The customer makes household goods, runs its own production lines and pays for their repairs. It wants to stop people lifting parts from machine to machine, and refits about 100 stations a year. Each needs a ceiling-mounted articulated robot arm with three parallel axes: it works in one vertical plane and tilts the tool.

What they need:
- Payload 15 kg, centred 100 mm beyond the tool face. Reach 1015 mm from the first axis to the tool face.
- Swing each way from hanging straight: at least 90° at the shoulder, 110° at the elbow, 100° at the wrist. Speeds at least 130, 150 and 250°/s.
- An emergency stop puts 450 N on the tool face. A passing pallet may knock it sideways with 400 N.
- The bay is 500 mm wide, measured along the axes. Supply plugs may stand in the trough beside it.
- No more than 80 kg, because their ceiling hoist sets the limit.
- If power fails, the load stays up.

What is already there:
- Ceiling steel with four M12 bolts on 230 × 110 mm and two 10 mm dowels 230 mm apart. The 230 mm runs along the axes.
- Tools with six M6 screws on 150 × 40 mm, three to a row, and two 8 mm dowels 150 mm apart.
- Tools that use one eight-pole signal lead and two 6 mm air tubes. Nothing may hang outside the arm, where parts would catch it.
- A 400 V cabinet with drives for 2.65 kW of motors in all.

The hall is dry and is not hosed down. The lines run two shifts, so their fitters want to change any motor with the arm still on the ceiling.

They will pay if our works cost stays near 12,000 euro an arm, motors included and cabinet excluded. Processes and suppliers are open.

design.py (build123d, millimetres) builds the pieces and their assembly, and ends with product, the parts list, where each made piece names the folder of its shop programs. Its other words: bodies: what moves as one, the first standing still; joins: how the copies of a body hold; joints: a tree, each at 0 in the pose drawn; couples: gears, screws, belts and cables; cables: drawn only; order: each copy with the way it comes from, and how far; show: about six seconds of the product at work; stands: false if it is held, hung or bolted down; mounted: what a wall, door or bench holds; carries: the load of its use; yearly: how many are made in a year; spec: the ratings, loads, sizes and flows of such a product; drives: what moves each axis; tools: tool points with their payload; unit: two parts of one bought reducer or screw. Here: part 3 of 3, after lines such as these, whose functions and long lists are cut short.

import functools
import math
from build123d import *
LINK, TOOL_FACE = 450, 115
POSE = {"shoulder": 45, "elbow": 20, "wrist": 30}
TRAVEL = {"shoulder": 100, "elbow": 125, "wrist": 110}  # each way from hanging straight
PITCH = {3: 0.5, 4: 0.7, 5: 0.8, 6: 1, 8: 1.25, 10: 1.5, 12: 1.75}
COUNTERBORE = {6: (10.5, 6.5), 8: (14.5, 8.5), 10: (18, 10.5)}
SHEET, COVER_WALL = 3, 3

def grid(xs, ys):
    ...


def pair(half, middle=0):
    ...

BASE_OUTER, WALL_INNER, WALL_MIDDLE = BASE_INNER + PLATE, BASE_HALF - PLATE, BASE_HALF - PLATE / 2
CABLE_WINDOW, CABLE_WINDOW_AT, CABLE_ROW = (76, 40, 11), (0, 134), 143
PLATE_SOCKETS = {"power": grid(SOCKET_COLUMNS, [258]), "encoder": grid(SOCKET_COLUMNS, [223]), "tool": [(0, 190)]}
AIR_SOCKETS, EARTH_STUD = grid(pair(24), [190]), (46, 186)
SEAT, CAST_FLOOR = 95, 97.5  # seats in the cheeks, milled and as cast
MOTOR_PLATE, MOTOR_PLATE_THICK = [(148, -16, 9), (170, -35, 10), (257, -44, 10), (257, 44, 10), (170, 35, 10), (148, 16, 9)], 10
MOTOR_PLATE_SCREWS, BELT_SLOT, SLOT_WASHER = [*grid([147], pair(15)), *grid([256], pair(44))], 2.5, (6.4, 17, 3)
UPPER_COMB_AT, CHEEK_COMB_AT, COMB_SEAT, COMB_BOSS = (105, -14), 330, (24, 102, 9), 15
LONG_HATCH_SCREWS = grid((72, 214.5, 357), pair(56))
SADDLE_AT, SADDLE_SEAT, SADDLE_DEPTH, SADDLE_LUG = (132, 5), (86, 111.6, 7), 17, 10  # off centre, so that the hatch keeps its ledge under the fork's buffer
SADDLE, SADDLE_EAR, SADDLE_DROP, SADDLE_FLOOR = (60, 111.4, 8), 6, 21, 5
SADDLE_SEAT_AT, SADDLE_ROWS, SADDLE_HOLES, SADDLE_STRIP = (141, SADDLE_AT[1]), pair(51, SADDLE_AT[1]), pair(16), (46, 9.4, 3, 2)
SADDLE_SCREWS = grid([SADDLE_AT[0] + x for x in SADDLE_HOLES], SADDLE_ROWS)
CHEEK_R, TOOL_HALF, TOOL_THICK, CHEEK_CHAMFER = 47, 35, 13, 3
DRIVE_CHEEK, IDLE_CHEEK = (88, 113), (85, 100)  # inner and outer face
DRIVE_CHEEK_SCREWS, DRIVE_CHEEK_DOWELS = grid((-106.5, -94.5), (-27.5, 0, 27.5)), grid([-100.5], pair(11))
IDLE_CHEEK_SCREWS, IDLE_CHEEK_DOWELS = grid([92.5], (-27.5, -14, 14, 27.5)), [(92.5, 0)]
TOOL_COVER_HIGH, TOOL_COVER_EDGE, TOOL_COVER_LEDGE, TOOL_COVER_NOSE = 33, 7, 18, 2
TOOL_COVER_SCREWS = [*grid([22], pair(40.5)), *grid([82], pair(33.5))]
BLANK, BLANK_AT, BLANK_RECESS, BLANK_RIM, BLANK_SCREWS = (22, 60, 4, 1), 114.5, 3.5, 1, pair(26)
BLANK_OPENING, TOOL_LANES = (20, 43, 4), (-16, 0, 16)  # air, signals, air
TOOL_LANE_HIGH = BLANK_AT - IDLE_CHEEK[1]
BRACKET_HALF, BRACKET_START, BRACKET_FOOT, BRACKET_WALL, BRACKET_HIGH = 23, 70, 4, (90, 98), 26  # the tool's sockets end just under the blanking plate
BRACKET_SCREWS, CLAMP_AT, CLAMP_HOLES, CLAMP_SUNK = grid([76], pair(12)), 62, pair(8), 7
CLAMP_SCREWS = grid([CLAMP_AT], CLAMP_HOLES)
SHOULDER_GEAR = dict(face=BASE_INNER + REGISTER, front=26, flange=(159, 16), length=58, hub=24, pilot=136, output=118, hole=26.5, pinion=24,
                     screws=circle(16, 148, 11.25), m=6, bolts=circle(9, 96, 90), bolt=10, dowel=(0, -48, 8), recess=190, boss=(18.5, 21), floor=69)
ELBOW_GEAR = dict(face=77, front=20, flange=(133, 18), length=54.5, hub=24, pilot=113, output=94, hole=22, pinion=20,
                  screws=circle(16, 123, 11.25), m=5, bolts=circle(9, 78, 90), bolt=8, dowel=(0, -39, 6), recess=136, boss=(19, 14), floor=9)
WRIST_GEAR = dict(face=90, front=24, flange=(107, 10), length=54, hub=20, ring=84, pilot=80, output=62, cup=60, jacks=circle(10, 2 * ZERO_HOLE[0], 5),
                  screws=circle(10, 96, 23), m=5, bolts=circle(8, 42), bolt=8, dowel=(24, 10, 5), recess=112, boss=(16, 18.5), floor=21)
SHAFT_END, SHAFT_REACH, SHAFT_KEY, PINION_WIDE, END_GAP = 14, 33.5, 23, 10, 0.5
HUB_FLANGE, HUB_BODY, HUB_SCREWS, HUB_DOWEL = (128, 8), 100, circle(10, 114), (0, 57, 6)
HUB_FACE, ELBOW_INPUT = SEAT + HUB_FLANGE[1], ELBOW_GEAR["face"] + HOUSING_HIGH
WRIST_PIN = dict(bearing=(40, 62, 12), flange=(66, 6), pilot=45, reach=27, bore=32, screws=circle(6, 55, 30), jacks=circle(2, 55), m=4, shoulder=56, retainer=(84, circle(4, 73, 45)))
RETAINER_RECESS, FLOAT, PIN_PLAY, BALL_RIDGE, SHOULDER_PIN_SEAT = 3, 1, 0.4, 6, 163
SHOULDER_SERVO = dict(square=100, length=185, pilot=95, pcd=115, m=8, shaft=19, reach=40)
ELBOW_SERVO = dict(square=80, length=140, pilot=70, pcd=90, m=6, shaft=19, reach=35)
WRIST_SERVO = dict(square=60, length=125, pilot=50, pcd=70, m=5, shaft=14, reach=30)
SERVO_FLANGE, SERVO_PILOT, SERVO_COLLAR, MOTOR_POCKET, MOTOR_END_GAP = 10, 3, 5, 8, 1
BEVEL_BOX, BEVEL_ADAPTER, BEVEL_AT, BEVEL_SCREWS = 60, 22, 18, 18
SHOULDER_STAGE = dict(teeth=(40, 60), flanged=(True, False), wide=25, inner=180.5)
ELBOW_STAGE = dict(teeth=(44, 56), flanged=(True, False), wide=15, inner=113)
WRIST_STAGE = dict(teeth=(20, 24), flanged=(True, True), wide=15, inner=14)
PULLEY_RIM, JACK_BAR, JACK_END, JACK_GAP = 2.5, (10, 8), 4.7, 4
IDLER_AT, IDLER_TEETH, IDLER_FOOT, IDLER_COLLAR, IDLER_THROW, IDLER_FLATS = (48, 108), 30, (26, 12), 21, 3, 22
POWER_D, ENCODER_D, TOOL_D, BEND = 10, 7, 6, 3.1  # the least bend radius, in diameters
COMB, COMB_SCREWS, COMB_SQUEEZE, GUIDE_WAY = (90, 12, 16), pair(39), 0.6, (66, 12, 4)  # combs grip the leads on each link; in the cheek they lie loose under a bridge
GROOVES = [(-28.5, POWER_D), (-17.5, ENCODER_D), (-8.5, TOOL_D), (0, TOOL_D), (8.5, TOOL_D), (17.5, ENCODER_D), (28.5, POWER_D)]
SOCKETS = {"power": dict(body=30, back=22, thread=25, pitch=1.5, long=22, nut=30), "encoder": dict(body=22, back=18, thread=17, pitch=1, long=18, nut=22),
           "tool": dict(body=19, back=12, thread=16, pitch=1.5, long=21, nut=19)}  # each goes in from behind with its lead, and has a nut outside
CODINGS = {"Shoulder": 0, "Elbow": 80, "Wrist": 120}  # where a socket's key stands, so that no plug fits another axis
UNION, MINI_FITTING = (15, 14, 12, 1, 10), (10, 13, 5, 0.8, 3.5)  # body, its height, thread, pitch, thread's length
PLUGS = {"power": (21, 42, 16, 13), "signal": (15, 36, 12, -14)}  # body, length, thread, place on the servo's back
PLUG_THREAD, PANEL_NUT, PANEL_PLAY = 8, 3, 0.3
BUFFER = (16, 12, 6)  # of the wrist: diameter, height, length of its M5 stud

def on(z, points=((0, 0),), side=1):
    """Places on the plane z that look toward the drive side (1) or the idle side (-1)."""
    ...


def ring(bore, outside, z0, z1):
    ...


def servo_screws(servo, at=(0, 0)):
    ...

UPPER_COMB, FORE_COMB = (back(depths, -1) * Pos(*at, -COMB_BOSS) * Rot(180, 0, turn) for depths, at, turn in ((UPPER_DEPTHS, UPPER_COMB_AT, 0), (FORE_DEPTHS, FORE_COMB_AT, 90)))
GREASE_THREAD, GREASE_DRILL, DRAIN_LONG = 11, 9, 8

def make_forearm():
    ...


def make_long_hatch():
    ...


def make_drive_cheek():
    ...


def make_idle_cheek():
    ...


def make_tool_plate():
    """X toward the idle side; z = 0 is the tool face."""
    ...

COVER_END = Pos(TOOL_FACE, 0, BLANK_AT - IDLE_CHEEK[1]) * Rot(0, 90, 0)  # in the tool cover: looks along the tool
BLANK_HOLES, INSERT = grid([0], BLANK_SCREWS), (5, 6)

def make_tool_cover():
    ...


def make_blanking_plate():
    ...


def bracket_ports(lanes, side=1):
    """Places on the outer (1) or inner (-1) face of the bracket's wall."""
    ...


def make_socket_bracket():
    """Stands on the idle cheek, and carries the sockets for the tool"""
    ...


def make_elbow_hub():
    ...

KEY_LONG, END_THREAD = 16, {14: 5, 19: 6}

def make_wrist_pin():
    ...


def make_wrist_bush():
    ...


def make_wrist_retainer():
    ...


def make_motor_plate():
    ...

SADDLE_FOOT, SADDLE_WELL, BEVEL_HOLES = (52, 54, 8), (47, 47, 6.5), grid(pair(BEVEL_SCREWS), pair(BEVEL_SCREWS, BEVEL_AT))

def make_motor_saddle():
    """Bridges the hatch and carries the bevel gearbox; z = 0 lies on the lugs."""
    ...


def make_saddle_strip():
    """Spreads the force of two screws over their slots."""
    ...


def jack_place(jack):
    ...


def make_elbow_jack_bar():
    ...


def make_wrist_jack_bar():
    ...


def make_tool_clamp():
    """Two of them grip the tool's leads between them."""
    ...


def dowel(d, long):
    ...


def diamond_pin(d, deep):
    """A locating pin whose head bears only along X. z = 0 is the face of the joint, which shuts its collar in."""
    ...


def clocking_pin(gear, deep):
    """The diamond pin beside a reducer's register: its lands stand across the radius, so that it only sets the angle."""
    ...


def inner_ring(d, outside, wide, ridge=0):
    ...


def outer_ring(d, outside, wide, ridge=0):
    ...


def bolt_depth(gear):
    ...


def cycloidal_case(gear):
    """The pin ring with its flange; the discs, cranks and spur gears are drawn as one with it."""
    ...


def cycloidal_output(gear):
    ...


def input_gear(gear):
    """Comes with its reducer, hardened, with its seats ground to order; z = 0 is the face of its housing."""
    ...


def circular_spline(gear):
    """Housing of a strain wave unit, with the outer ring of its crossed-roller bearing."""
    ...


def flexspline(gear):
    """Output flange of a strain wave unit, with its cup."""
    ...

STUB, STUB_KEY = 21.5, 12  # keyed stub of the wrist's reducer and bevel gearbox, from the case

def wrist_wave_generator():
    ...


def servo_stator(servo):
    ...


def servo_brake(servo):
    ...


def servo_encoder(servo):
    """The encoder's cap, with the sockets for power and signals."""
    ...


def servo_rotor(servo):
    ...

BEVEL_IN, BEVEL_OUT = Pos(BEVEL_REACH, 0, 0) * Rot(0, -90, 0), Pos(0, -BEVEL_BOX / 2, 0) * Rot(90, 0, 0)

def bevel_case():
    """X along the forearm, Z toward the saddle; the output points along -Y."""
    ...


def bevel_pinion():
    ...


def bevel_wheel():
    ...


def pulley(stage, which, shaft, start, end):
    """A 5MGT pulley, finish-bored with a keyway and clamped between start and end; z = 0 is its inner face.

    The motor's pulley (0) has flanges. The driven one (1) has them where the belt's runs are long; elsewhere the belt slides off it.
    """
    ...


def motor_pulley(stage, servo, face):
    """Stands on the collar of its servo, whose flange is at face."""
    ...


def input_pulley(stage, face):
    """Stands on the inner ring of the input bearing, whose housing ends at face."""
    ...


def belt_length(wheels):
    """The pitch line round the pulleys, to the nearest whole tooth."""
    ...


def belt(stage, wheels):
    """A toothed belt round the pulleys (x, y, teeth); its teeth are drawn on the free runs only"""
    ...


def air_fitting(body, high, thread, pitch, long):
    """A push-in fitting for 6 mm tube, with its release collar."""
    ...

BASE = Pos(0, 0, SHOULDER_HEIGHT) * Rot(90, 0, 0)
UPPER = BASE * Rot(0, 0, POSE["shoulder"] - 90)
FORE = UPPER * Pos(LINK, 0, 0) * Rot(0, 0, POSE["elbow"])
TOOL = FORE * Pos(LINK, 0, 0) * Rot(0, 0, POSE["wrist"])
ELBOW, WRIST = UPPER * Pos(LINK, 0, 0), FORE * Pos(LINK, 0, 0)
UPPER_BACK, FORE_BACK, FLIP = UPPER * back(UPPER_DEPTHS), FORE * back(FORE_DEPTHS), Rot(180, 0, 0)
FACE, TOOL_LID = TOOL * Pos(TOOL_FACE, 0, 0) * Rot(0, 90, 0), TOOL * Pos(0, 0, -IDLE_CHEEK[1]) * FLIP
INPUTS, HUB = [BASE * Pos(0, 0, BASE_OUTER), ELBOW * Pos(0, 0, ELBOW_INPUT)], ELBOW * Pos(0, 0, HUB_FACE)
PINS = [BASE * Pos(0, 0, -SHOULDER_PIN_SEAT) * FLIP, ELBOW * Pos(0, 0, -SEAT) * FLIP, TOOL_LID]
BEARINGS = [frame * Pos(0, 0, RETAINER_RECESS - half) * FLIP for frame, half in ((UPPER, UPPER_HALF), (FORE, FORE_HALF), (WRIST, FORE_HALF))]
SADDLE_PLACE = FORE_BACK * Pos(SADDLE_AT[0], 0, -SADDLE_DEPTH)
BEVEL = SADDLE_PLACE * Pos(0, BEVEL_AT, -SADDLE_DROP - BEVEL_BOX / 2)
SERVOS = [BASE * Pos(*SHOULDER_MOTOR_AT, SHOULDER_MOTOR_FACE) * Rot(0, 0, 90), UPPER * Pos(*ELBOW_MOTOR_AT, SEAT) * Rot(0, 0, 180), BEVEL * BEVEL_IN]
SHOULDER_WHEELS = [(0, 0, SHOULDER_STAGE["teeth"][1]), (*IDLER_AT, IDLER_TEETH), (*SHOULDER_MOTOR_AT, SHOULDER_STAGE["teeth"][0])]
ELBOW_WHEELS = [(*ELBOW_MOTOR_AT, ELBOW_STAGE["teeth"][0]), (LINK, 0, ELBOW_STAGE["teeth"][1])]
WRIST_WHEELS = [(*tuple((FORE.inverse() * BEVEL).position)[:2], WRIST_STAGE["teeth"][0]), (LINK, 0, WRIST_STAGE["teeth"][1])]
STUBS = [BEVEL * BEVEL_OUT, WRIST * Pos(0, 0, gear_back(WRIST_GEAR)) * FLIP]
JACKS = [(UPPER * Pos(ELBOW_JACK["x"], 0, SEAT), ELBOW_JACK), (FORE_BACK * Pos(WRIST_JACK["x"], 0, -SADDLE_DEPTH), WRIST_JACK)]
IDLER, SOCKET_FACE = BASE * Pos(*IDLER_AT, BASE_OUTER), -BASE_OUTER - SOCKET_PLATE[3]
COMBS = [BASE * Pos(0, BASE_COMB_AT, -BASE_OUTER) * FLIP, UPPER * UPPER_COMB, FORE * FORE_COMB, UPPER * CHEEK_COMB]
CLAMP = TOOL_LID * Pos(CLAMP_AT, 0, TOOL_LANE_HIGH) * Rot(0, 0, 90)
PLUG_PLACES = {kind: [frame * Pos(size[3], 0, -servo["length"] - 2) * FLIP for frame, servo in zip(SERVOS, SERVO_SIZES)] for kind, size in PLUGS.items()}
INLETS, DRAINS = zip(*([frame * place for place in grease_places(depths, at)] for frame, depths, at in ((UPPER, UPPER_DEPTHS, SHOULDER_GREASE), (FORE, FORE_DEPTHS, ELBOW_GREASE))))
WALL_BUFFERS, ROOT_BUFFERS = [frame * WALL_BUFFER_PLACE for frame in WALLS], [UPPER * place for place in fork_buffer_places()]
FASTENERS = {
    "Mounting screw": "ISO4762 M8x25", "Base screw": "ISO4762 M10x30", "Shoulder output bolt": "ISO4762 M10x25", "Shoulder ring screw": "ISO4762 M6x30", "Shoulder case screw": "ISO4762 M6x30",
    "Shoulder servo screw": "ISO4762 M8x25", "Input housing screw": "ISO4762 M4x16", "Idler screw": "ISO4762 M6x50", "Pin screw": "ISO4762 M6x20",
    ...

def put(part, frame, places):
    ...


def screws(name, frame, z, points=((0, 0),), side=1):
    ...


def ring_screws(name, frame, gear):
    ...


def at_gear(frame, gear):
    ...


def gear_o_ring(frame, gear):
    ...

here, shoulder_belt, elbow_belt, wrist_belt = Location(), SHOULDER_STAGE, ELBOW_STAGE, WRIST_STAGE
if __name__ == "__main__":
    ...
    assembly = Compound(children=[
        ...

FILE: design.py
        UPPER * Pos(0, 0, SEAT) * make_motor_plate(),  # Motor plate-1
        *put(ring(*SLOT_WASHER[:2], 0, SLOT_WASHER[2]), UPPER, on(SEAT + MOTOR_PLATE_THICK, MOTOR_PLATE_SCREWS)),  # Motor plate washer
        *screws("Motor plate screw", UPPER, SEAT + MOTOR_PLATE_THICK + SLOT_WASHER[2], MOTOR_PLATE_SCREWS),  # Motor plate screw
        JACKS[0][0] * make_elbow_jack_bar(),  # Elbow jack bar-1
        JACKS[1][0] * make_wrist_jack_bar(),  # Wrist jack bar-1
        *[copy for frame, jack in JACKS for copy in screws("Jack bar screw", frame, JACK_BAR[1], grid([0], jack["screws"]))],  # Jack bar screw
        *[copy for frame, jack in JACKS for copy in screws("Jack screw", frame * jack_place(jack), JACK_GAP)],  # Jack screw
        SERVOS[1] * servo_stator(ELBOW_SERVO),  # Elbow stator-1
        SERVOS[1] * servo_rotor(ELBOW_SERVO),  # Elbow rotor-1
        SERVOS[1] * servo_brake(ELBOW_SERVO),  # Elbow brake-1
        SERVOS[1] * servo_encoder(ELBOW_SERVO),  # Elbow encoder-1
        *screws("Elbow servo screw", SERVOS[1], -SERVO_FLANGE, servo_screws(ELBOW_SERVO), -1),  # Elbow servo screw
        SERVOS[1] * motor_pulley(elbow_belt, ELBOW_SERVO, SEAT),  # Elbow motor pulley-1
        INPUTS[1] * input_pulley(elbow_belt, ELBOW_INPUT),  # Elbow pulley-1
        UPPER * Pos(0, 0, elbow_belt["inner"] + PULLEY_RIM) * belt(elbow_belt, ELBOW_WHEELS),  # Elbow belt-1
        HUB * make_elbow_hub(),  # Elbow hub-1
        *screws("Hub screw", HUB, 0, HUB_SCREWS),  # Hub screw
        *screws("Elbow output bolt", HUB, -COUNTERBORE[8][1], ELBOW_GEAR["bolts"]),  # Elbow output bolt
        ELBOW * clocking_pin(ELBOW_GEAR, 12),  # Hub diamond pin-1
        ELBOW * Pos(*HUB_DOWEL[:2], HUB_FACE - 20) * dowel(6, 20),  # Hub dowel-1
        at_gear(FORE, ELBOW_GEAR) * cycloidal_case(ELBOW_GEAR),  # Elbow reducer case-1
        at_gear(ELBOW, ELBOW_GEAR) * cycloidal_output(ELBOW_GEAR),  # Elbow reducer output-1
        INPUTS[1] * input_gear(ELBOW_GEAR),  # Elbow input gear-1
        gear_o_ring(FORE, ELBOW_GEAR),  # Elbow O-ring-1
        *ring_screws("Elbow ring screw", FORE, ELBOW_GEAR),  # Elbow ring screw

        FORE * make_forearm(),  # Forearm-1
        FORE_BACK * Pos(0, 0, -SHEET) * make_long_hatch(),  # Long hatch-1
        *screws("Cover screw", FORE_BACK, 0, LONG_HATCH_SCREWS),  # Cover screw
        SADDLE_PLACE * make_motor_saddle(),  # Motor saddle-1
        *put(make_saddle_strip(), SADDLE_PLACE, on(SADDLE_EAR, grid([0], SADDLE_ROWS))),  # Saddle strip
        *screws("Saddle screw", FORE_BACK, SADDLE_STRIP[3] + SADDLE_EAR - SADDLE_DEPTH, SADDLE_SCREWS),  # Saddle screw
        *screws("Gearbox screw", SADDLE_PLACE, SADDLE_FLOOR - SADDLE_DROP, BEVEL_HOLES),  # Gearbox screw
        BEVEL * bevel_case(),  # Bevel case-1

        SERVOS[2] * bevel_pinion(),  # Bevel pinion-1
        STUBS[0] * bevel_wheel(),  # Bevel wheel-1
        SERVOS[2] * servo_stator(WRIST_SERVO),  # Wrist stator-1
        SERVOS[2] * servo_rotor(WRIST_SERVO),  # Wrist rotor-1
        SERVOS[2] * servo_brake(WRIST_SERVO),  # Wrist brake-1
        SERVOS[2] * servo_encoder(WRIST_SERVO),  # Wrist encoder-1
        *screws("Wrist servo screw", SERVOS[2], -SERVO_FLANGE, servo_screws(WRIST_SERVO), -1),  # Wrist servo screw
        STUBS[0] * Pos(0, 0, 2) * pulley(wrist_belt, 0, SHAFT_END, 0, STUB),  # Wrist motor pulley-1
        STUBS[1] * Pos(0, 0, 2) * pulley(wrist_belt, 1, SHAFT_END, 0, STUB),  # Wrist pulley-1
        FORE * Pos(0, 0, wrist_belt["inner"] + PULLEY_RIM) * belt(wrist_belt, WRIST_WHEELS),  # Wrist belt-1
        at_gear(WRIST, WRIST_GEAR) * circular_spline(WRIST_GEAR),  # Wrist circular spline-1
        at_gear(TOOL, WRIST_GEAR) * flexspline(WRIST_GEAR),  # Wrist flexspline-1
        at_gear(WRIST, WRIST_GEAR) * wrist_wave_generator(),  # Wrist wave generator-1
        *ring_screws("Wrist ring screw", WRIST, WRIST_GEAR),  # Wrist ring screw
        BEARINGS[2] * Pos(0, 0, -WRIST_PIN["bearing"][2]) * inner_ring(*WRIST_PIN["bearing"], BALL_RIDGE),  # Wrist bearing inner ring-1
        BEARINGS[2] * Pos(0, 0, -WRIST_PIN["bearing"][2]) * outer_ring(*WRIST_PIN["bearing"], BALL_RIDGE),  # Wrist bearing outer ring-1
        BEARINGS[2] * make_wrist_retainer(),  # Wrist retainer-1

        TOOL * make_drive_cheek(),  # Drive cheek-1
        *screws("Wrist output bolt", TOOL, DRIVE_CHEEK[1] - COUNTERBORE[8][1], WRIST_GEAR["bolts"]),  # Wrist output bolt
        at_gear(TOOL, WRIST_GEAR) * Pos(*WRIST_GEAR["dowel"][:2], -8) * dowel(5, 16),  # Wrist dowel-1
        TOOL * make_idle_cheek(),  # Idle cheek-1
        PINS[2] * make_wrist_pin(),  # Wrist pin-1
        PINS[2] * Pos(0, 0, WRIST_PIN["flange"][1]) * make_wrist_bush(),  # Wrist bush-1
        *screws("Wrist pin screw", PINS[2], WRIST_PIN["flange"][1], WRIST_PIN["screws"]),  # Wrist pin screw
        FACE * make_tool_plate(),  # Tool plate-1
        *screws("Tool plate screw", FACE, -COUNTERBORE[6][1], DRIVE_CHEEK_SCREWS + IDLE_CHEEK_SCREWS),  # Tool plate screw
        *put(dowel(5, 16), FACE, on(-TOOL_THICK - 8, DRIVE_CHEEK_DOWELS[:1] + IDLE_CHEEK_DOWELS)),  # Tool dowel
        *put(diamond_pin(5, 8), FACE, on(-TOOL_THICK, DRIVE_CHEEK_DOWELS[1:], -1)),  # Tool diamond pin
        TOOL_LID * make_socket_bracket(),  # Socket bracket-1
        *screws("Bracket screw", TOOL_LID, BRACKET_FOOT, BRACKET_SCREWS),  # Bracket screw
        *put(air_fitting(*MINI_FITTING), TOOL_LID, [place for side in (-1, 1) for place in bracket_ports(TOOL_LANES[::2], side)]),  # Tool air fitting
        *put(make_tool_clamp(), CLAMP, [FLIP, here]),  # Tool clamp
        *screws("Clamp screw", TOOL_LID, 2 * TOOL_LANE_HIGH - CLAMP_SUNK, CLAMP_SCREWS),  # Clamp screw
        TOOL_LID * make_tool_cover(),  # Tool cover-1
        *screws("Tool cover screw", TOOL_LID, TOOL_COVER_LEDGE, TOOL_COVER_SCREWS),  # Tool cover screw
        *put(ring(4, INSERT[0], -INSERT[1], 0), TOOL_LID * COVER_END, on(-BLANK_RECESS, BLANK_HOLES)),  # Insert
        TOOL_LID * COVER_END * Pos(0, 0, -BLANK_RECESS) * make_blanking_plate(),  # Blanking plate-1
        *screws("Blanking plate screw", TOOL_LID * COVER_END, BLANK[3] - BLANK_RECESS, BLANK_HOLES),  # Blanking plate screw
    ])


# ---------------------------------------------------------------- harness


def world(frame, at=(0, 0, 0)):
    return [round(v, 3) for v in (frame * Pos(*at)).position]


def heading(frame, way=(0, 0, 1)):
    return [round(v, 6) for v in ((frame * Pos(*way)).position - frame.position).normalized()]


def run(body, frame, d, *corners):
    """Points of a lead that is laid on one body along straights, with a round bend at each corner; a fourth number gives a wider bend."""
    p = [Vector(c[:3]) for c in corners]
    ways = [(b - a).normalized() for a, b in zip(p, p[1:])]
    spots = [(p[0], ways[0])]
    for corner, given, a, b in zip(p[1:], corners[1:], ways, ways[1:]):
        turn, bend = math.radians(a.get_angle(b)), max([BEND * d, *given[3:]])
        inward, count = (b - a * a.dot(b)).normalized(), math.ceil(turn / 0.4)
        centre = corner - a * bend * math.tan(turn / 2) + inward * bend
        for t in (turn * k / count for k in range(count + 1)):
            spots.append((centre + (a * math.sin(t) - inward * math.cos(t)) * bend, a * math.cos(t) + inward * math.sin(t)))
    spots.append((p[-1], ways[-1]))
    return [[body, world(frame, at), heading(frame, way)] for k, (at, way) in enumerate(spots) if k == 0 or (at - spots[k - 1][0]).length > 1]


def off_axis(x, place, level, side, toward, radius):
    """Where a lead leaves the straight on a joint's axis, and its corner; a bundle bends about one centre, so that its leads keep apart."""
    (u, v), a = place, math.radians(toward)
    bend = radius - u * math.cos(a) - v * math.sin(a)
    return (x + u, v, level - side * 8), (x + u, v, level + side * bend, bend)


def plug_tail(kind, joint, frame, beyond=0):
    return tuple((frame.inverse() * PLUG_PLACES[kind][joint] * Pos(0, 0, PLUGS[kind][1] + beyond)).position)


def in_comb(comb, lane, d, *along):
    return [tuple((comb * Pos(lane, y, (d - COMB_SQUEEZE) / 2)).position) for y in along]


def lead_start(kind, k):
    if kind == "air":
        return (*AIR_SOCKETS[k], SOCKET_FACE + UNION[4])
    return (*PLATE_SOCKETS[kind][k], SOCKETS[kind]["back"] - BASE_OUTER)


def shoulder_lead(kind, plug, d, turn_at, low):
    """A service loop lets the connector plate be lifted clear of its window while the shoulder servo is plugged in."""
    start, tail, high = lead_start(kind, 0), plug_tail(plug, 0, BASE), -40
    return run("base", BASE, d, start, (*start[:2], high), (*turn_at, high), (*turn_at, low), (*tail[:2], low), tail)


# Each lead: its socket, how high it loops in the base, and its place in the pins of shoulder, elbow and wrist (along and across the link that hangs straight)
LEADS = {"elbow power": (("power", 1), -110, (4.5, -11)), "elbow encoder": (("encoder", 1), -120, (-4.5, -10)),
         "air 1": (("air", 0), -128, (-4.5, -3.2), (0, 8.7), (2, 3.5)), "tool signals": (("tool", 0), -128, (4.5, 0), (-6.2, 6.2), (-4, 0)),
         "air 2": (("air", 1), -128, (-4.5, 3.2), (-8.7, 0), (2, -3.5)),
         "wrist encoder": (("encoder", 2), -120, (-4.5, 10), (-6.2, -6.2)), "wrist power": (("power", 2), -110, (4.5, 11), (0, 0))}


def arm_lead(name, lane, d):
    (socket_at, loop, (along, across), *later), plug = LEADS[name], "power" if "power" in name else "signal"
    start, flat_at = lead_start(*socket_at), -BASE_OUTER - (d - COMB_SQUEEZE) / 2
    end, corner = off_axis(0, (across, -along), -BASE_OUTER, -1, 90, 26.5)
    way = run("base", BASE, d, start, (*start[:2], loop), (lane, CABLE_ROW, loop), (lane, CABLE_ROW, flat_at), (lane, 87, flat_at), (across, 42, corner[2]), corner, end)

    # Up the shoulder's axis to the middle of the arm, and in a wide loop to the comb on its floor
    begin, corner = off_axis(0, (along, across), 2, 1, -36, 41.5)
    over, past = in_comb(UPPER_COMB, lane, d, UPPER_COMB_AT[1] - corner[2], 16)
    gripped = [begin, corner, (*over, BEND * POWER_D), past]
    if name.startswith("elbow"):
        tail, low = plug_tail(plug, 1, UPPER), -121 if plug == "power" else -111
        return way + run("upper arm", UPPER, d, *gripped, (past[0], -56, low), (*tail[:2], low), tail)

    # Past the elbow servo's plugs, and in a slack bow through the cheek's bridge
    low, y, bow, ramp = -SEAT - POWER_D / 2 - 1, 10 - lane, -40, 352 if plug == "power" else 368
    end, corner = off_axis(LINK, later[0], -99, -1, 180, 31)
    way += run("upper arm", UPPER, d, *gripped, (past[0], -52 - 0.55 * lane, low), (185, y + bow, low), (245, y + bow, low), (310, y, low), (ramp, y, low), (ramp + 42, *corner[1:3]), corner, end)

    begin, corner = off_axis(0, later[0], -49, 1, -45, 31)
    gripped = [begin, corner, *sorted(in_comb(FORE_COMB, lane, d, -28, 24))]
    z = gripped[-1][2]
    if name.startswith("wrist"):
        bend = BEND * d + 1
        tail, turn = plug_tail(plug, 2, FORE), plug_tail(plug, 2, FORE, bend)
        floor = turn[1] - 2 * bend
        return way + run("forearm", FORE, d, *gripped, (200, floor, z), (turn[0], floor, z), turn, tail)
    end, corner = off_axis(LINK, later[1], -24, 1, -135, 23)
    way += run("forearm", FORE, d, *gripped, (200, -52, z), (398, -52, z), corner, end)
    begin, corner = off_axis(0, later[1], -IDLE_CHEEK[1], -1, 0, 21)
    y, inside = math.copysign(TOOL_LANES[2], -lane) if lane else 0, BRACKET_WALL[0] - (1 if lane else SOCKETS["tool"]["back"])
    return way + run("tool", TOOL, d, begin, corner, (28, *corner[1:3]), (50, y, -BLANK_AT), (inside, y, -BLANK_AT))


# ---------------------------------------------------------------- product


def some(name, first, last=None):
    """The copies first to last of a piece; with one number, all up to it."""
    return [f"{name}-{k}" for k in (range(first, last + 1) if last else range(1, first + 1))]


def one(*names):
    return [name if name[-1].isdigit() else f"{name}-1" for name in names]


def step(copies, way, travel):
    return {"put": one(copies) if isinstance(copies, str) else copies, "from": way, "travel": travel}


def wound(name, how="wound"):
    return {"put": one(name), "in_place": how}


def group(name, first, steps, way, travel):
    """Built aside on its first piece, and then put in as one."""
    return [{"group": name, "steps": [{"put": one(*first)}, *steps]}, step([f"@{name}"], way, travel)]


def made(folder, material, finish, **more):
    return {"folder": folder, "material": material, "finish": finish, **more}


def bought(name, finish, material="steel", **more):
    return {"bought": name, "finish": finish, "material": material, **more}


def thread(male, d, frame, depth, pitch=None):
    return {"male": male, "d": d, "pitch": pitch or PITCH[d], "from": world(frame), "to": world(frame, (0, 0, -depth))}


def holes(places, d, depth, pitch=None):
    return [thread(False, d, place, depth, pitch) for place in places]


def servo_pieces(joint, name, servo, grams):
    sockets = [thread(True, d, Pos(x, 0, -servo["length"] - 2), PLUG_THREAD, 1) for _, _, d, x in PLUGS.values()]
    shares = {"stator": (0.55, []), "rotor": (0.22, holes(on(servo["reach"]), END_THREAD[servo["shaft"]], 12)), "brake": (0.17, []), "encoder": (0.06, sockets)}
    return {f"{joint} {part}": bought(name, "steel" if part == "rotor" else "dark grey paint", grams=round(grams * share), threads=threads) for part, (share, threads) in shares.items()}


def output_threads(gear):
    return holes(on(0, gear["bolts"]), gear["bolt"], bolt_depth(gear))


def cycloidal_pieces(joint, name, gear, grams):
    return {f"{joint} reducer case": bought(name, "steel", grams=round(0.72 * grams)), f"{joint} reducer output": bought(name, "steel", grams=round(0.28 * grams), threads=output_threads(gear)),
            f"{joint} input gear": bought(name, "steel", grams=250, threads=holes(on(SHAFT_REACH), END_THREAD[SHAFT_END], 12))}


def strain_wave_pieces(joint, name, gear, grams):
    stub = holes(on(-gear["length"] - STUB, side=-1), END_THREAD[SHAFT_END], 12)
    return {f"{joint} circular spline": bought(name, "steel", grams=round(0.55 * grams)), f"{joint} wave generator": bought(name, "steel", grams=round(0.12 * grams), threads=stub),
            f"{joint} flexspline": bought(name, "steel", grams=round(0.33 * grams), threads=output_threads(gear))}


def socket_piece(name, kind, grams):
    size = SOCKETS[kind]
    return bought(name, "nickel", "brass", grams=grams, threads=[thread(True, size["thread"], Pos(0, 0, size["long"]), size["long"], size["pitch"])])


def nut_piece(kind, grams):
    size = SOCKETS[kind]
    return bought(f"hexagon panel nut M{size['thread']}x{size['pitch']}", "nickel", "brass", grams=grams, threads=holes(on(PANEL_NUT), size["thread"], PANEL_NUT, size["pitch"]))


def fitting_piece(name, size, grams):
    return bought(name, "nickel", "brass", grams=grams, threads=[thread(True, size[2], Location(), size[4], size[3])])


def stage_pieces(joint, stage, wheels, bores, grams):
    names, long = (f"{joint} motor pulley", f"{joint} pulley"), belt_length(wheels)
    pulleys = {name: bought(f"timing pulley 5MGT, {teeth} teeth, {stage['wide']} wide, bore {bore} H7 with keyway", "aluminium", "aluminium", grams=g) for name, teeth, bore, g in zip(names, stage["teeth"], bores, grams)}
    return {**pulleys, f"{joint} belt": bought(f"timing belt GT3 {long}-5MGT-{stage['wide']}", "black rubber", "rubber CR", grams=round(long * stage["wide"] / 270))}


def bearing_pieces(name, kind, grams):
    return {f"{name} inner ring": bought(kind, "steel", grams=round(0.3 * grams)), f"{name} outer ring": bought(kind, "steel", grams=round(0.7 * grams))}


def servo_parts(joint):
    return one(*(f"{joint} {part}" for part in ("stator", "rotor", "brake", "encoder")))


def bearing(name, k):
    return [f"{name} inner ring-{k}", f"{name} outer ring-{k}"]


def input_body(k, joint):
    return one(f"{joint} input gear", f"{joint} pulley", f"Pulley washer-{k}", f"Pulley screw-{k}", f"Key-{k}", f"Input bearing inner ring-{k}", f"Tail bearing inner ring-{k}")


def rotor_body(k, joint):
    return one(f"{joint} rotor", f"{joint} motor pulley", f"Motor key-{k}", f"Motor pulley washer-{k}", f"Motor pulley screw-{k}")


def hinge(name, parent, child, frame, axis=None):
    limits = {"range": [-TRAVEL[name] - POSE[name], TRAVEL[name] - POSE[name]]} if name in POSE else {}
    return {"name": name, "type": "hinge", "on": parent, "moves": child, "at": world(frame), "axis": axis or NEAR, **limits}


def move_to(shoulder, elbow, wrist, seconds):
    return {"move": {name: angle - POSE[name] for name, angle in zip(POSE, (shoulder, elbow, wrist))}, "seconds": seconds}


NEAR, FAR, UP, DOWN = [0, -1, 0], [0, 1, 0], [0, 0, 1], [0, 0, -1]
OUT_OF_UPPER, OUT_OF_FORE, ALONG_TOOL, ALONG_MOTOR = heading(UPPER_BACK), heading(FORE_BACK), heading(FACE), heading(SERVOS[2], (0, 0, -1))
BACK_FROM_TOOL = heading(FACE, (0, 0, -1))


def cartridge_steps(k, joint):
    """Seal, input gear and bearing go into their housing. This goes in last, when the link is centred and bolted, and turning the shaft brings the pinion into mesh."""
    steps = [step(f"Shaft seal-{k}", NEAR, 25), wound(f"Spigot O-ring-{k}", "opened"), step(f"{joint} input gear", FAR, 70), step(bearing("Input bearing", k), NEAR, 50),
             step(f"Input retainer-{k}", NEAR, 40), step(f"Key-{k}", heading(INPUTS[k - 1], (0, 1, 0)), 10)]
    return [*group(f"{joint.lower()} cartridge", [f"Input housing-{k}"], steps, NEAR, 150), step(some("Input housing screw", 4 * k - 3, 4 * k), NEAR, 65)]


def pulley_steps(name, k, way, motor=""):
    end = "Motor pulley" if motor else "Pulley"
    return [step(name, way, 60), step(f"{end} washer-{k}", way, 15), step(f"{end} screw-{k}", way, 25)]


def support_steps(name, k, retainer, screw):
    return [step(bearing(name, k), FAR, 25), step(retainer, FAR, 10), step(some("Retainer screw", screw, screw + 3), FAR, 20)]


def pin_steps(k):
    return [*group(f"support pin {k}", [f"Support pin-{k}"], [step(f"Cable bush-{k}", FAR, 55)], FAR, 100), step(some("Pin screw", 6 * k - 5, 6 * k), FAR, 75)]


def reducer_steps(k, joint, more=()):
    """The input gear's far bearing, the reducer and the plugs of its grease cup go into a link."""
    unit = group(f"{joint.lower()} reducer", [f"{joint} reducer case", f"{joint} reducer output"], [wound(f"{joint} O-ring", "opened"), *more], NEAR, 70)
    return [step(bearing("Tail bearing", k), NEAR, 90), *unit, step(f"Grease plug-{k}", heading(INLETS[k - 1]), 15), step(f"Drain plug-{k}", heading(DRAINS[k - 1]), 15)]


def jack_steps(k, name, way):
    frame, jack = JACKS[k - 1]
    return [*group(name.lower(), [name], [step(f"Jack screw-{k}", heading(frame * jack_place(jack)), 20)], way, 55), step(some("Jack bar screw", 2 * k - 1, 2 * k), way, 65)]


def path(copies, *moves):
    """Goes in by straight moves, each a way and a length, listed from its place outward."""
    return {"put": one(copies) if isinstance(copies, str) else copies, "path": [[round(long * v, 3) for v in way] for way, long in moves]}


def comb_steps(name, k):
    way = heading(COMBS[k - 1])
    return [step(name, way, 200), step(some("Comb screw", 2 * k - 1, 2 * k), way, 210)]


AL, BLACK, GREY, PRINTED = "aluminium 6061-T6", "#0e0e0f anodised", "#a9afbb paint", "#141415 plastic"
BLACK_SCREWS = ("Wrist output bolt", "Cover screw", "Blanking plate screw")
RATED = {"shoulder": 400, "elbow": 175, "wrist": 50}
IDLER_NAME = f"toothed idler pulley 5MGT, {IDLER_TEETH} teeth, on two sealed 6003 ball bearings"
PLATE_SOCKET_NAMES = [f"{joint} {kind} socket" for kind in ("power", "encoder") for joint in CODINGS]
BEVEL_NAME = "bevel gearbox 1:1, size 60, 8 Nm, for a 60 servo flange"

product = {
    "name": "Planar three-axis robot arm, 1015 mm, 15 kg",
    "yearly": 100,
    "stands": False,
    "mounted": ["Mounting plate-1"],
    "pieces": {
        "Mounting plate": made("mounting_plate", AL, BLACK), "Cross wall": made("cross_wall", AL, BLACK),
        "Drive plate": made("drive_plate", AL, BLACK), "Idle plate": made("idle_plate", AL, BLACK), "Connector plate": made("connector_plate", AL, "aluminium"),
        "Belt cover": made("belt_cover", "PA12", PRINTED), "Cable cover": made("cable_cover", "PA12", PRINTED), "Tool cover": made("tool_cover", "PA12", PRINTED),
        "Cable comb": made("cable_comb", "PA12", PRINTED), "Cable guide": made("cable_guide", "PA12", PRINTED), "Cable grommet": made("cable_grommet", "foam", "black rubber"),
        "Tool clamp": made("tool_clamp", "PA12", PRINTED), "Socket bracket": made("socket_bracket", AL, "aluminium"),
        "Upper arm": made("upper_arm", "aluminium A356", GREY), "Forearm": made("forearm", "aluminium A356", GREY),
        "Side cover": made("side_cover", "aluminium 5052-H32", GREY), "Round hatch": made("round_hatch", "aluminium 5052-H32", GREY), "Long hatch": made("long_hatch", "aluminium 5052-H32", GREY),
        "Input housing": made("input_housing", "aluminium 7075-T6", "aluminium"), "Elbow hub": made("elbow_hub", "aluminium 7075-T6", "aluminium"),
        "Flange ring": made("flange_ring", "aluminium 7075-T6", "aluminium"), "Input retainer": made("input_retainer", "stainless steel 304", "stainless steel"),
        "Support pin": made("support_pin", "alloy steel 42CrMo4", "blackened steel"), "Wrist pin": made("wrist_pin", "alloy steel 42CrMo4", "blackened steel"),
        "Cable bush": made("cable_bush", "PA12", "white plastic"), "Wrist bush": made("wrist_bush", "PA12", "white plastic"),
        "Bearing retainer": made("bearing_retainer", "stainless steel 304", "stainless steel"), "Wrist retainer": made("wrist_retainer", "stainless steel 304", "stainless steel"),
        "Idler pin": made("idler_pin", "steel C45", "blackened steel"),
        "Motor plate": made("motor_plate", AL, "aluminium"), "Motor saddle": made("motor_saddle", AL, "aluminium"), "Saddle strip": made("saddle_strip", "stainless steel 304", "stainless steel"),
        "Elbow jack bar": made("elbow_jack_bar", AL, "aluminium"), "Wrist jack bar": made("wrist_jack_bar", AL, "aluminium"),
        "Drive cheek": made("drive_cheek", AL, BLACK), "Idle cheek": made("idle_cheek", AL, BLACK), "Tool plate": made("tool_plate", AL, BLACK),
        "Blanking plate": made("blanking_plate", "stainless steel 304", "stainless steel"),
        **servo_pieces("Shoulder", "AC servo motor 400 V 1500 W, 4.8 Nm, 3000 rpm, with 24 V brake 8 Nm, multi-turn absolute encoder and thermal protector", SHOULDER_SERVO, 5600),
        **servo_pieces("Elbow", "AC servo motor 400 V 750 W, 2.4 Nm, 3000 rpm, with 24 V brake 3.2 Nm, multi-turn absolute encoder and thermal protector", ELBOW_SERVO, 3000),
        **servo_pieces("Wrist", "AC servo motor 400 V 400 W, 1.3 Nm, 3000 rpm, with 24 V brake 1.3 Nm, multi-turn absolute encoder and thermal protector", WRIST_SERVO, 1600),
        **cycloidal_pieces("Shoulder", "cycloidal reducer RV-42N-81 with input gear, 412 Nm, 1029 Nm at start and stop, main bearing 1660 Nm", SHOULDER_GEAR, 6300),
        **cycloidal_pieces("Elbow", "cycloidal reducer RV-25N-81 with input gear, 245 Nm, 612 Nm at start and stop, main bearing 784 Nm", ELBOW_GEAR, 3800),
        **strain_wave_pieces("Wrist", "sealed strain wave reducer unit size 25, 50:1, 51 Nm, with input shaft and crossed-roller output bearing", WRIST_GEAR, 1600),
        "Bevel case": bought(BEVEL_NAME, "aluminium", "aluminium", grams=550, threads=[*holes([BEVEL_IN * place for place in on(0, servo_screws(WRIST_SERVO), -1)], WRIST_SERVO["m"], 12),
                                                                                       *holes(on(BEVEL_BOX / 2, grid(pair(BEVEL_SCREWS), pair(BEVEL_SCREWS))), 5, 8.5)]),
        "Bevel pinion": bought(BEVEL_NAME, "steel", grams=160), "Bevel wheel": bought(BEVEL_NAME, "steel", grams=190, threads=holes(on(STUB), END_THREAD[SHAFT_END], 12)),
        **stage_pieces("Shoulder", SHOULDER_STAGE, SHOULDER_WHEELS, (19, 14), (230, 540)), **stage_pieces("Elbow", ELBOW_STAGE, ELBOW_WHEELS, (19, 14), (195, 320)),
        **stage_pieces("Wrist", WRIST_STAGE, WRIST_WHEELS, (14, 14), (32, 50)),
        "Idler pulley": bought(IDLER_NAME, "aluminium", "aluminium", grams=95), "Idler inner ring": bought(IDLER_NAME, "steel", grams=25),
        **bearing_pieces("Input bearing", "sealed ball bearing 6003-2RS, 17 x 35 x 10, greased for life", 40),
        "Tail bearing inner ring": {"bought": "BEARING 6001"}, "Tail bearing outer ring": {"bought": "BEARING 6001"},
        **bearing_pieces("Support bearing", "sealed ball bearing 6010-2RS, 50 x 80 x 16", 260), **bearing_pieces("Wrist bearing", "sealed ball bearing 6908-2RS, 40 x 62 x 12", 115),
        "Shaft seal": bought("radial shaft seal DIN 3760 A 20 x 30 x 7", "black rubber", "rubber NBR", grams=4),
        "Spigot O-ring": {"bought": "ORING 29x2"}, "Shoulder O-ring": {"bought": "ORING 133x2"}, "Elbow O-ring": {"bought": "ORING 110x2"},
        "Key": bought("parallel key DIN 6885 A 5 x 5 x 16", "steel", grams=3), "Motor key": bought("parallel key DIN 6885 A 6 x 6 x 16", "steel", grams=4),
        "Pulley washer": bought("washer ISO 7094 M5", "zinc steel", grams=4), "Motor plate washer": bought("thick washer DIN 7349 M6", "zinc steel", grams=5),
        **{name: bought("washer ISO 7094 M6", "zinc steel", grams=5) for name in ("Motor pulley washer", "Idler washer")}, "Earth washer": {"bought": "ISO7089 M5"},
        "Base dowel": {"bought": "ISO2338 8x20"}, "Hub dowel": {"bought": "ISO2338 6x20"}, "Tool dowel": {"bought": "ISO2338 5x16"},
        "Wrist dowel": {"bought": "ISO2338 5x16"}, "Insert": {"bought": "INSERT M4x6"},
        **{name: bought(f"diamond locating pin {size} with collar, shank m6, head f7", "steel", grams=grams) for name, size, grams in (
            ("Shoulder dowel", "8 x 26", 10), ("Hub diamond pin", "6 x 20", 4), ("Tool diamond pin", "5 x 16", 2))},
        "Shoulder buffer": bought("polyurethane stop block 38 x 26 x 40, 95 Shore A, counterbored for M5", "black rubber", "TPU", grams=44),
        "Elbow buffer": bought("polyurethane stop block 48 x 16 x 24, 95 Shore A, counterbored for two M4", "black rubber", "TPU", grams=20),
        "Buffer": bought("polyurethane stop buffer 16 x 12 with M5 stud", "black rubber", "TPU", grams=6, threads=[thread(True, 5, Location(), BUFFER[2])]),
        "Drain plug": bought("taper screw plug DIN 906 M10x1, coated with sealant", "zinc steel", grams=3, threads=[thread(True, 10, Location(), DRAIN_LONG, 1)]),
        "Grease plug": bought("screw plug M10x1 with captive NBR seal, DIN 3852 form E", "zinc steel", grams=7, threads=[thread(True, 10, Location(), 8, 1)]),
        "Blanking plug": bought("snap-in blanking plug for a 16 hole", "black plastic", "LDPE", grams=1),
        **{f"{joint} power socket": socket_piece(f"M23 rear-panel socket, 8 poles, 630 V 30 A, coded {angle} degrees", "power", 70) for joint, angle in CODINGS.items()},
        **{f"{joint} encoder socket": socket_piece(f"M17 rear-panel socket, 12 poles, 60 V 3 A, coded {angle} degrees", "encoder", 35) for joint, angle in CODINGS.items()},
        "Signal socket": socket_piece("keyed M12 rear-panel socket, 8 poles, 30 V 2 A", "tool", 20),
        "Power socket nut": nut_piece("power", 7), "Encoder socket nut": nut_piece("encoder", 5), "Socket nut": nut_piece("tool", 3),
        "Air fitting": fitting_piece("push-in bulkhead union M12x1 for 6 mm tube, 10 bar", UNION, 10),
        "Tool air fitting": fitting_piece("mini push-in fitting M5 for 6 mm tube, with sealing ring and hexagon socket, 10 bar", MINI_FITTING, 4),
        **{piece: bought(name, "nickel", "brass", grams=grams, threads=holes(on(0, side=-1), PLUGS[kind][2], PLUG_THREAD, 1)) for piece, name, kind, grams in (
            ("Power plug", "keyed M17 cable plug, 7 poles, 630 V 14 A", "power", 45), ("Encoder plug", "keyed M12 cable plug, 8 poles, 30 V 2 A", "signal", 20))},
        **{name: {"bought": size, "finish": "blackened steel" if name in BLACK_SCREWS else "zinc steel"} for name, size in FASTENERS.items()},
    },
    "bodies": {
        "base": ["Mounting plate-1"],
        "shoulder rotor": rotor_body(1, "Shoulder"),
        "shoulder input": input_body(1, "Shoulder"),
        "idler": ["Idler pulley-1"],
        "upper arm": [*one("Upper arm", "Round hatch", "Shoulder reducer case", "Flange ring", "Shoulder O-ring", "Tail bearing outer ring", "Support bearing outer ring", "Bearing retainer", "Grease plug",
                           "Drain plug", "Motor plate", "Elbow jack bar", "Jack screw", "Elbow stator", "Elbow brake", "Elbow encoder", "Elbow belt", "Elbow hub", "Elbow reducer output", "Input housing-2",
                           "Input retainer-2", "Input bearing outer ring-2", "Shaft seal-2", "Spigot O-ring-2", "Support pin-2", "Cable bush-2", "Support bearing inner ring-2", "Power plug-2",
                           "Encoder plug-2", "Cable comb-2", "Cable guide"),
                      *some("Side cover", 2), *some("Cover screw", 12), *some("Blanking plug", 2), *some("Shoulder ring screw", 20), *some("Shoulder case screw", 16), *some("Retainer screw", 4),
                      *some("Motor plate screw", 4), *some("Motor plate washer", 4), *some("Jack bar screw", 2), *some("Elbow servo screw", 4), *some("Hub screw", 10), *some("Input housing screw", 5, 8),
                      *some("Elbow output bolt", 9), *one("Hub dowel", "Hub diamond pin"), *some("Pin screw", 7, 12), *some("Comb screw", 3, 4), *some("Comb screw", 7, 8), *some("Elbow buffer", 2),
                      *some("Elbow buffer screw", 4)],
        "elbow rotor": rotor_body(2, "Elbow"),
        "elbow input": input_body(2, "Elbow"),
        "forearm": [*one("Forearm", "Long hatch", "Elbow reducer case", "Elbow O-ring", "Tail bearing outer ring-2", "Support bearing outer ring-2", "Bearing retainer-2", "Grease plug-2", "Drain plug-2",
                         "Motor saddle", "Wrist jack bar", "Jack screw-2", "Bevel case", "Wrist stator", "Wrist brake", "Wrist encoder", "Wrist belt", "Wrist circular spline", "Wrist bearing outer ring",
                         "Wrist retainer", "Power plug-3", "Encoder plug-3", "Cable comb-3"),
                    *some("Cover screw", 13, 18), *some("Elbow ring screw", 16), *some("Retainer screw", 5, 12), *some("Saddle screw", 4), *some("Saddle strip", 2), *some("Jack bar screw", 3, 4),
                    *some("Gearbox screw", 4), *some("Wrist servo screw", 4), *some("Wrist ring screw", 10), *some("Comb screw", 5, 6)],
        "wrist rotor": one("Wrist rotor", "Bevel pinion", "Key-5"),
        "wrist bevel": one("Bevel wheel", "Wrist motor pulley", "Key-3", "Pulley washer-3", "Pulley screw-3"),
        "wrist input": one("Wrist wave generator", "Wrist pulley", "Key-4", "Pulley washer-4", "Pulley screw-4"),
        "tool": [*one("Drive cheek", "Idle cheek", "Tool plate", "Tool cover", "Blanking plate", "Wrist flexspline", "Wrist dowel", "Wrist pin", "Wrist bush", "Wrist bearing inner ring", "Socket bracket",
                      "Signal socket-2", "Socket nut-2", "Tool diamond pin"),
                 *some("Wrist output bolt", 8), *some("Wrist pin screw", 6), *some("Tool plate screw", 10), *some("Tool dowel", 2), *some("Tool cover screw", 4), *some("Insert", 2),
                 *some("Blanking plate screw", 2), *some("Bracket screw", 2), *some("Tool air fitting", 4), *some("Tool clamp", 2), *some("Clamp screw", 2), *some("Buffer", 2)],
    },
    "joins": [*([*one(a, b), "press"] for a, b in (
        *((f"Base dowel-{k}", f"Cross wall-{wall}") for k, wall in zip(range(1, 9), (2, 2, 1, 1) * 2)), ("Shoulder dowel", "Drive plate"), ("Hub dowel", "Elbow hub"), ("Hub diamond pin", "Elbow hub"),
        ("Wrist dowel", "Drive cheek"), ("Tool dowel-1", "Drive cheek"), ("Tool diamond pin", "Drive cheek"), ("Tool dowel-2", "Idle cheek"),
        *((f"Shaft seal-{k}", f"Input housing-{k}") for k in (1, 2)), ("Input bearing inner ring-1", "Shoulder input gear"), ("Input bearing inner ring-2", "Elbow input gear"),
        ("Tail bearing outer ring-1", "Upper arm"), ("Tail bearing outer ring-2", "Forearm"),
        ("Cable grommet", "Idle plate"), ("Insert-1", "Tool cover"), ("Insert-2", "Tool cover"))),  # the knurled inserts are melted in
        *([*one(a, b), "snap"] for a, b in (
            ("Blanking plug-1", "Upper arm"), ("Blanking plug-2", "Upper arm"), ("Cable bush-1", "Support pin-1"), ("Cable bush-2", "Support pin-2"), ("Wrist bush", "Wrist pin"))),
        # Every screw but those of the covers is set in thread-locking adhesive; only the end screws of the reversing shafts are listed
        *([end_screw, shaft, "glue"] for end_screw, shaft in zip([*some("Pulley screw", 4), *some("Motor pulley screw", 2)],
                                                                 one("Shoulder input gear", "Elbow input gear", "Bevel wheel", "Wrist wave generator", "Shoulder rotor", "Elbow rotor")))],
    "joints": [
        hinge("shoulder", "base", "upper arm", BASE), hinge("elbow", "upper arm", "forearm", ELBOW), hinge("wrist", "forearm", "tool", WRIST),
        hinge("shoulder input", "base", "shoulder input", INPUTS[0]), hinge("shoulder rotor", "base", "shoulder rotor", SERVOS[0]), hinge("idler", "base", "idler", IDLER * Pos(0, 0, IDLER_FOOT[1])),
        hinge("elbow input", "upper arm", "elbow input", INPUTS[1]), hinge("elbow rotor", "upper arm", "elbow rotor", SERVOS[1]),
        hinge("wrist input", "forearm", "wrist input", STUBS[1]), hinge("wrist bevel", "forearm", "wrist bevel", STUBS[0]), hinge("wrist rotor", "forearm", "wrist rotor", SERVOS[2], heading(SERVOS[2])),
    ],
    # Shoulder and elbow turn the case about a held output flange, which gives one less than the catalogue ratio, backward
    "couples": [
        {"follows": "shoulder input", "drive": "shoulder", "ratio": -80, "between": one("Shoulder input gear", "Shoulder reducer case"), "unit": True},
        {"follows": "shoulder rotor", "drive": "shoulder input", "between": one("Shoulder motor pulley", "Shoulder pulley"), "belt": "Shoulder belt-1"},
        {"follows": "idler", "drive": "shoulder input", "between": one("Idler pulley", "Shoulder pulley"), "belt": "Shoulder belt-1"},
        {"follows": "elbow input", "drive": "elbow", "ratio": -80, "between": one("Elbow input gear", "Elbow reducer case"), "unit": True},
        {"follows": "elbow rotor", "drive": "elbow input", "between": one("Elbow motor pulley", "Elbow pulley"), "belt": "Elbow belt-1"},
        {"follows": "wrist input", "drive": "wrist", "ratio": -50, "between": one("Wrist wave generator", "Wrist flexspline"), "unit": True},
        {"follows": "wrist bevel", "drive": "wrist input", "between": one("Wrist motor pulley", "Wrist pulley"), "belt": "Wrist belt-1"},
        {"follows": "wrist rotor", "drive": "wrist bevel", "ratio": -1, "between": one("Bevel pinion", "Bevel wheel"), "unit": True},
    ],
    # Within motor torque x ratio (120, 102, 60) x 0.75, and within the reducer's ratings; the drives' current limits set the peaks
    "drives": [
        {"joint": "shoulder", "by": one("Shoulder stator", "Shoulder rotor"), "rated": RATED["shoulder"], "peak": 900, "speed": 150, "brake": True},
        {"joint": "elbow", "by": one("Elbow stator", "Elbow rotor"), "rated": RATED["elbow"], "peak": 430, "speed": 176, "brake": True},
        {"joint": "wrist", "by": one("Wrist stator", "Wrist rotor"), "rated": RATED["wrist"], "peak": 125, "speed": 300, "brake": True},
    ],
    "tools": [{"on": "Tool plate-1", "at": world(FACE), "payload_kg": 15}],
    "carries": [{"on": ["Tool plate-1"], "newtons": 150}],
    # All rails come from the cabinet, which is left out; it fuses each of them, and its two-channel stop circuit takes the torque off all three drives and drops the brakes.
    #   Drive 1, 400 V, 3.5 A (7.3 A peak): shoulder servo, by its power socket and a shielded 4 G 0.75 + 2 x 0.34 mm2 cable
    #   Drive 2, 400 V, 1.8 A (4.2 A peak): elbow servo, by its power socket and a like cable through the shoulder pin
    #   Drive 3, 400 V, 1 A (2.2 A peak): wrist servo, by its power socket and a like cable through shoulder and elbow pins
    #   24 V, 1.5 A, switched by each drive's brake output: brakes of 0.7, 0.4 and 0.3 A, on the spare pair of the motor cables
    #   5 V, 0.2 A from each drive's feedback input: encoder and winding sensor, by the axis's encoder socket
    #   24 V, 2 A and six inputs and outputs of the controller: the tool, by signal socket 1 through all three pins to signal socket 2
    #   Air, 6 bar: two 6 mm tubes along the tool's cable
    #   Protective earth: the earth screw for the base, and each motor cable's earth core for the link that carries its servo; all these joints are masked from paint and anodising
    # Each lead comes finished and tested, and is threaded from the base with its small plug first. It is gripped on both sides of every joint that it passes, so no plug takes its twist
    # All leads are robot grade, for 360 degrees of twist a metre. Between their grips they lie loose and untied, over 445, 585 and 525 at shoulder, elbow and wrist: 225 degrees a metre at most
    "cables": [
        {"d": POWER_D, "finish": "orange plastic", "through": shoulder_lead("power", "power", POWER_D, (48, 275), -105)},
        {"d": ENCODER_D, "finish": "green plastic", "through": shoulder_lead("encoder", "signal", ENCODER_D, (20, 165), -92)},
        *({"d": d, "finish": "orange plastic" if "power" in name else "green plastic" if "encoder" in name else "blue plastic" if "air" in name else "black rubber",
           "through": arm_lead(name, lane, d)} for name, (lane, d) in zip(LEADS, GROOVES)),
    ],
    # The mounting screws stay loose until the drive plate sits on its dowels. A diamond pin is pressed in to its collar, with its lands across the line to its register or its fellow dowel
    # The belts are endless. At shoulder and elbow each goes over its motor's flange and slides onto the driven pulley. The shoulder's then has 9 of slack, and the idler goes into it with its eccentric turned inward
    # The wrist's belt goes over both pulleys' flanges while the saddle is still loose and pushed toward the wrist
    # Idler or jack screw tightens a belt. The leads are threaded before the combs are screwed down
    "order": [
        {"put": ["Mounting plate-1"]}, step(some("Cross wall", 2), DOWN, 30), step(some("Mounting screw", 6), UP, 40),
        step(some("Base dowel", 4), NEAR, 20), step(some("Base dowel", 5, 8), FAR, 20), step(some("Shoulder buffer", 2), DOWN, 30), step(some("Shoulder buffer screw", 2), DOWN, 55),
        step("Drive plate", NEAR, 30), step(some("Base screw", 8), NEAR, 45), step("Shoulder dowel", FAR, 35),

        *group("upper arm", ["Upper arm"], [
            *reducer_steps(1, "Shoulder", [step("Flange ring", NEAR, 40), step(some("Shoulder case screw", 16), FAR, 60)]), step(some("Shoulder ring screw", 20), NEAR, 50),
            *support_steps("Support bearing", 1, "Bearing retainer-1", 1), step(some("Blanking plug", 2), NEAR, 15),
            *(move for k, place in enumerate(ROOT_BUFFERS, 1) for move in (step(f"Elbow buffer-{k}", heading(place), 15), step(some("Elbow buffer screw", 2 * k - 1, 2 * k), heading(place), 35)))], FAR, 320),
        step(some("Shoulder output bolt", 9), NEAR, 50), *cartridge_steps(1, "Shoulder"),
        *group("idle plate", ["Idle plate"], [step("Cable grommet", NEAR, 15)], FAR, 30), step(some("Base screw", 9, 16), FAR, 45), *pin_steps(1),
        *group("shoulder servo", servo_parts("Shoulder"), [step("Motor key-1", heading(SERVOS[0], (0, 1, 0)), 10)], FAR, 380), step(some("Shoulder servo screw", 4), FAR, 350),
        *pulley_steps("Shoulder motor pulley", 1, NEAR, motor=True), *pulley_steps("Shoulder pulley", 1, NEAR), wound("Shoulder belt"),
        *group("idler", ["Idler pin"], [step(one("Idler pulley", "Idler inner ring"), NEAR, 30)], NEAR, 50),
        step("Idler washer", NEAR, 15), step("Idler screw", NEAR, 60),
        *group("forearm", ["Forearm"], [
            *reducer_steps(2, "Elbow"), step(some("Elbow ring screw", 16), NEAR, 55), *support_steps("Support bearing", 2, "Bearing retainer-2", 5),
            *group("wrist reducer", ["Wrist circular spline", "Wrist flexspline", "Wrist wave generator"], [step("Key-4", heading(STUBS[1], (0, 1, 0)), 10), *pulley_steps("Wrist pulley", 4, FAR)], NEAR, 80),
            step(some("Wrist ring screw", 10), NEAR, 40), *support_steps("Wrist bearing", 1, "Wrist retainer", 9)], heading(FORE, (1, 0, 0)), 200),
        *group("elbow hub", ["Elbow hub"], [step(one("Hub dowel", "Hub diamond pin"), FAR, 35)], NEAR, 90),
        step(some("Hub screw", 10), NEAR, 70), step(some("Elbow output bolt", 9), NEAR, 85), *pin_steps(2), *cartridge_steps(2, "Elbow"),
        *group("elbow drive", ["Motor plate"], [step(servo_parts("Elbow"), FAR, 45), step(some("Elbow servo screw", 4), FAR, 160), step("Motor key-2", heading(SERVOS[1], (0, 1, 0)), 10),
                                                *pulley_steps("Elbow motor pulley", 2, NEAR, motor=True)], NEAR, 210),
        step(some("Motor plate washer", 4), NEAR, 45), step(some("Motor plate screw", 4), NEAR, 65), *jack_steps(1, "Elbow jack bar", NEAR), *pulley_steps("Elbow pulley", 2, NEAR), wound("Elbow belt"),
        *group("wrist drive", ["Bevel case", "Bevel pinion", "Bevel wheel"], [
            *group("wrist servo", servo_parts("Wrist"), [step("Key-5", heading(SERVOS[2], (0, 1, 0)), 10)], ALONG_MOTOR, 35), step(some("Wrist servo screw", 4), ALONG_MOTOR, 150),
            step("Key-3", heading(STUBS[0], (0, 1, 0)), 10), *pulley_steps("Wrist motor pulley", 3, NEAR), step("Motor saddle", OUT_OF_FORE, 20), step(some("Gearbox screw", 4), OUT_OF_FORE, 45)], OUT_OF_FORE, 115),
        wound("Wrist belt"), step(some("Saddle strip", 2), OUT_OF_FORE, 15), step(some("Saddle screw", 4), OUT_OF_FORE, 35), *jack_steps(2, "Wrist jack bar", OUT_OF_FORE),
        *group("drive cheek", ["Drive cheek"], [step("Wrist dowel", FAR, 15)], NEAR, 20), step(some("Wrist output bolt", 8), NEAR, 40),
        *group("idle cheek", ["Wrist pin"], [step("Wrist bush", FAR, 55), step("Idle cheek", NEAR, 45), step(some("Wrist pin screw", 6), FAR, 25)], FAR, 30),
        step([*some("Tool dowel", 2), "Tool diamond pin-1"], ALONG_TOOL, 20),
        *group("tool plate", ["Tool plate"], [step(some("Buffer", 2), BACK_FROM_TOOL, 15)], ALONG_TOOL, 35), step(some("Tool plate screw", 10), ALONG_TOOL, 30),
        step("Socket bracket", FAR, 15), step(some("Bracket screw", 2), FAR, 35),
        path(some("Tool air fitting", 2), (BACK_FROM_TOOL, 4), (FAR, 25)), path("Signal socket-2", (BACK_FROM_TOOL, 30), (FAR, 25)), step("Socket nut-2", ALONG_TOOL, 25),
        step(some("Tool air fitting", 3, 4), ALONG_TOOL, 10),
        step(one("Power plug-1", "Encoder plug-1"), FAR, 160), step(one("Power plug-2", "Encoder plug-2"), FAR, 110),
        *(path(plug, (ALONG_MOTOR, 10), (OUT_OF_FORE, 110)) for plug in ("Encoder plug-3", "Power plug-3")),
        *group("connectors", ["Connector plate"], [step(one(*PLATE_SOCKET_NAMES, "Signal socket"), NEAR, 30), step([*some("Power socket nut", 3), *some("Encoder socket nut", 3), "Socket nut-1"], FAR, 25),
                                                   step([*some("Air fitting", 2), "Earth washer-1"], FAR, 20), step("Earth screw", FAR, 20)], FAR, 30),
        step(some("Connector plate screw", 4), FAR, 40), *(move for k, name in enumerate([*some("Cable comb", 3), "Cable guide"], 1) for move in comb_steps(name, k)),
        step("Tool clamp-1", FAR, 30), step("Tool clamp-2", FAR, 20), step(some("Clamp screw", 2), FAR, 45),
        {"group": "tool cover", "steps": [{"put": one("Tool cover")}, step(some("Insert", 2), ALONG_TOOL, 15)]}, path(["@tool cover"], (ALONG_TOOL, 9.5), (FAR, 35)),
        step(some("Tool cover screw", 4), FAR, 45), step("Blanking plate", ALONG_TOOL, 15), step(some("Blanking plate screw", 2), ALONG_TOOL, 20),
        step("Long hatch", OUT_OF_FORE, 10), step(some("Cover screw", 13, 18), OUT_OF_FORE, 15),
        step("Side cover-1", NEAR, 10), step(some("Cover screw", 4), NEAR, 15),
        step("Side cover-2", FAR, 10), step(some("Cover screw", 5, 8), FAR, 15),
        step("Round hatch", OUT_OF_UPPER, 10), step(some("Cover screw", 9, 12), OUT_OF_UPPER, 15),
        step("Belt cover", NEAR, 50), step(some("Belt cover screw", 4), NEAR, 60), step("Cable cover", FAR, 45), step(some("Cable cover screw", 4), FAR, 55),
    ],
    "show": [
        move_to(90, 0, 0, 0.9), move_to(95, -80, -15, 1), move_to(100, -118, 18, 0.6), move_to(15, -118, 103, 1.2),
        move_to(5, -100, 95, 0.5), move_to(15, -118, 103, 0.5), move_to(100, -118, 18, 1.2),
    ],
    # Loads: the payload at three times its weight in an emergency stop, a knock from the side, and each axis at its rated torque
    "spec": {"grams": 66000, "volts": 400, "watts": 2650,
             "loads": [{"on": "Tool plate-1", "newtons": 450, "way": DOWN, "at": world(FACE)}, {"on": "Tool plate-1", "newtons": 400, "way": FAR, "at": world(FACE)},
                       *({"joint": joint, "newton_metres": torque} for joint, torque in RATED.items())],
             "mates": [["Mounting plate-1", "M12"], ["Cross wall-1", "M12"], ["Tool plate-1", "M6"]]},
}
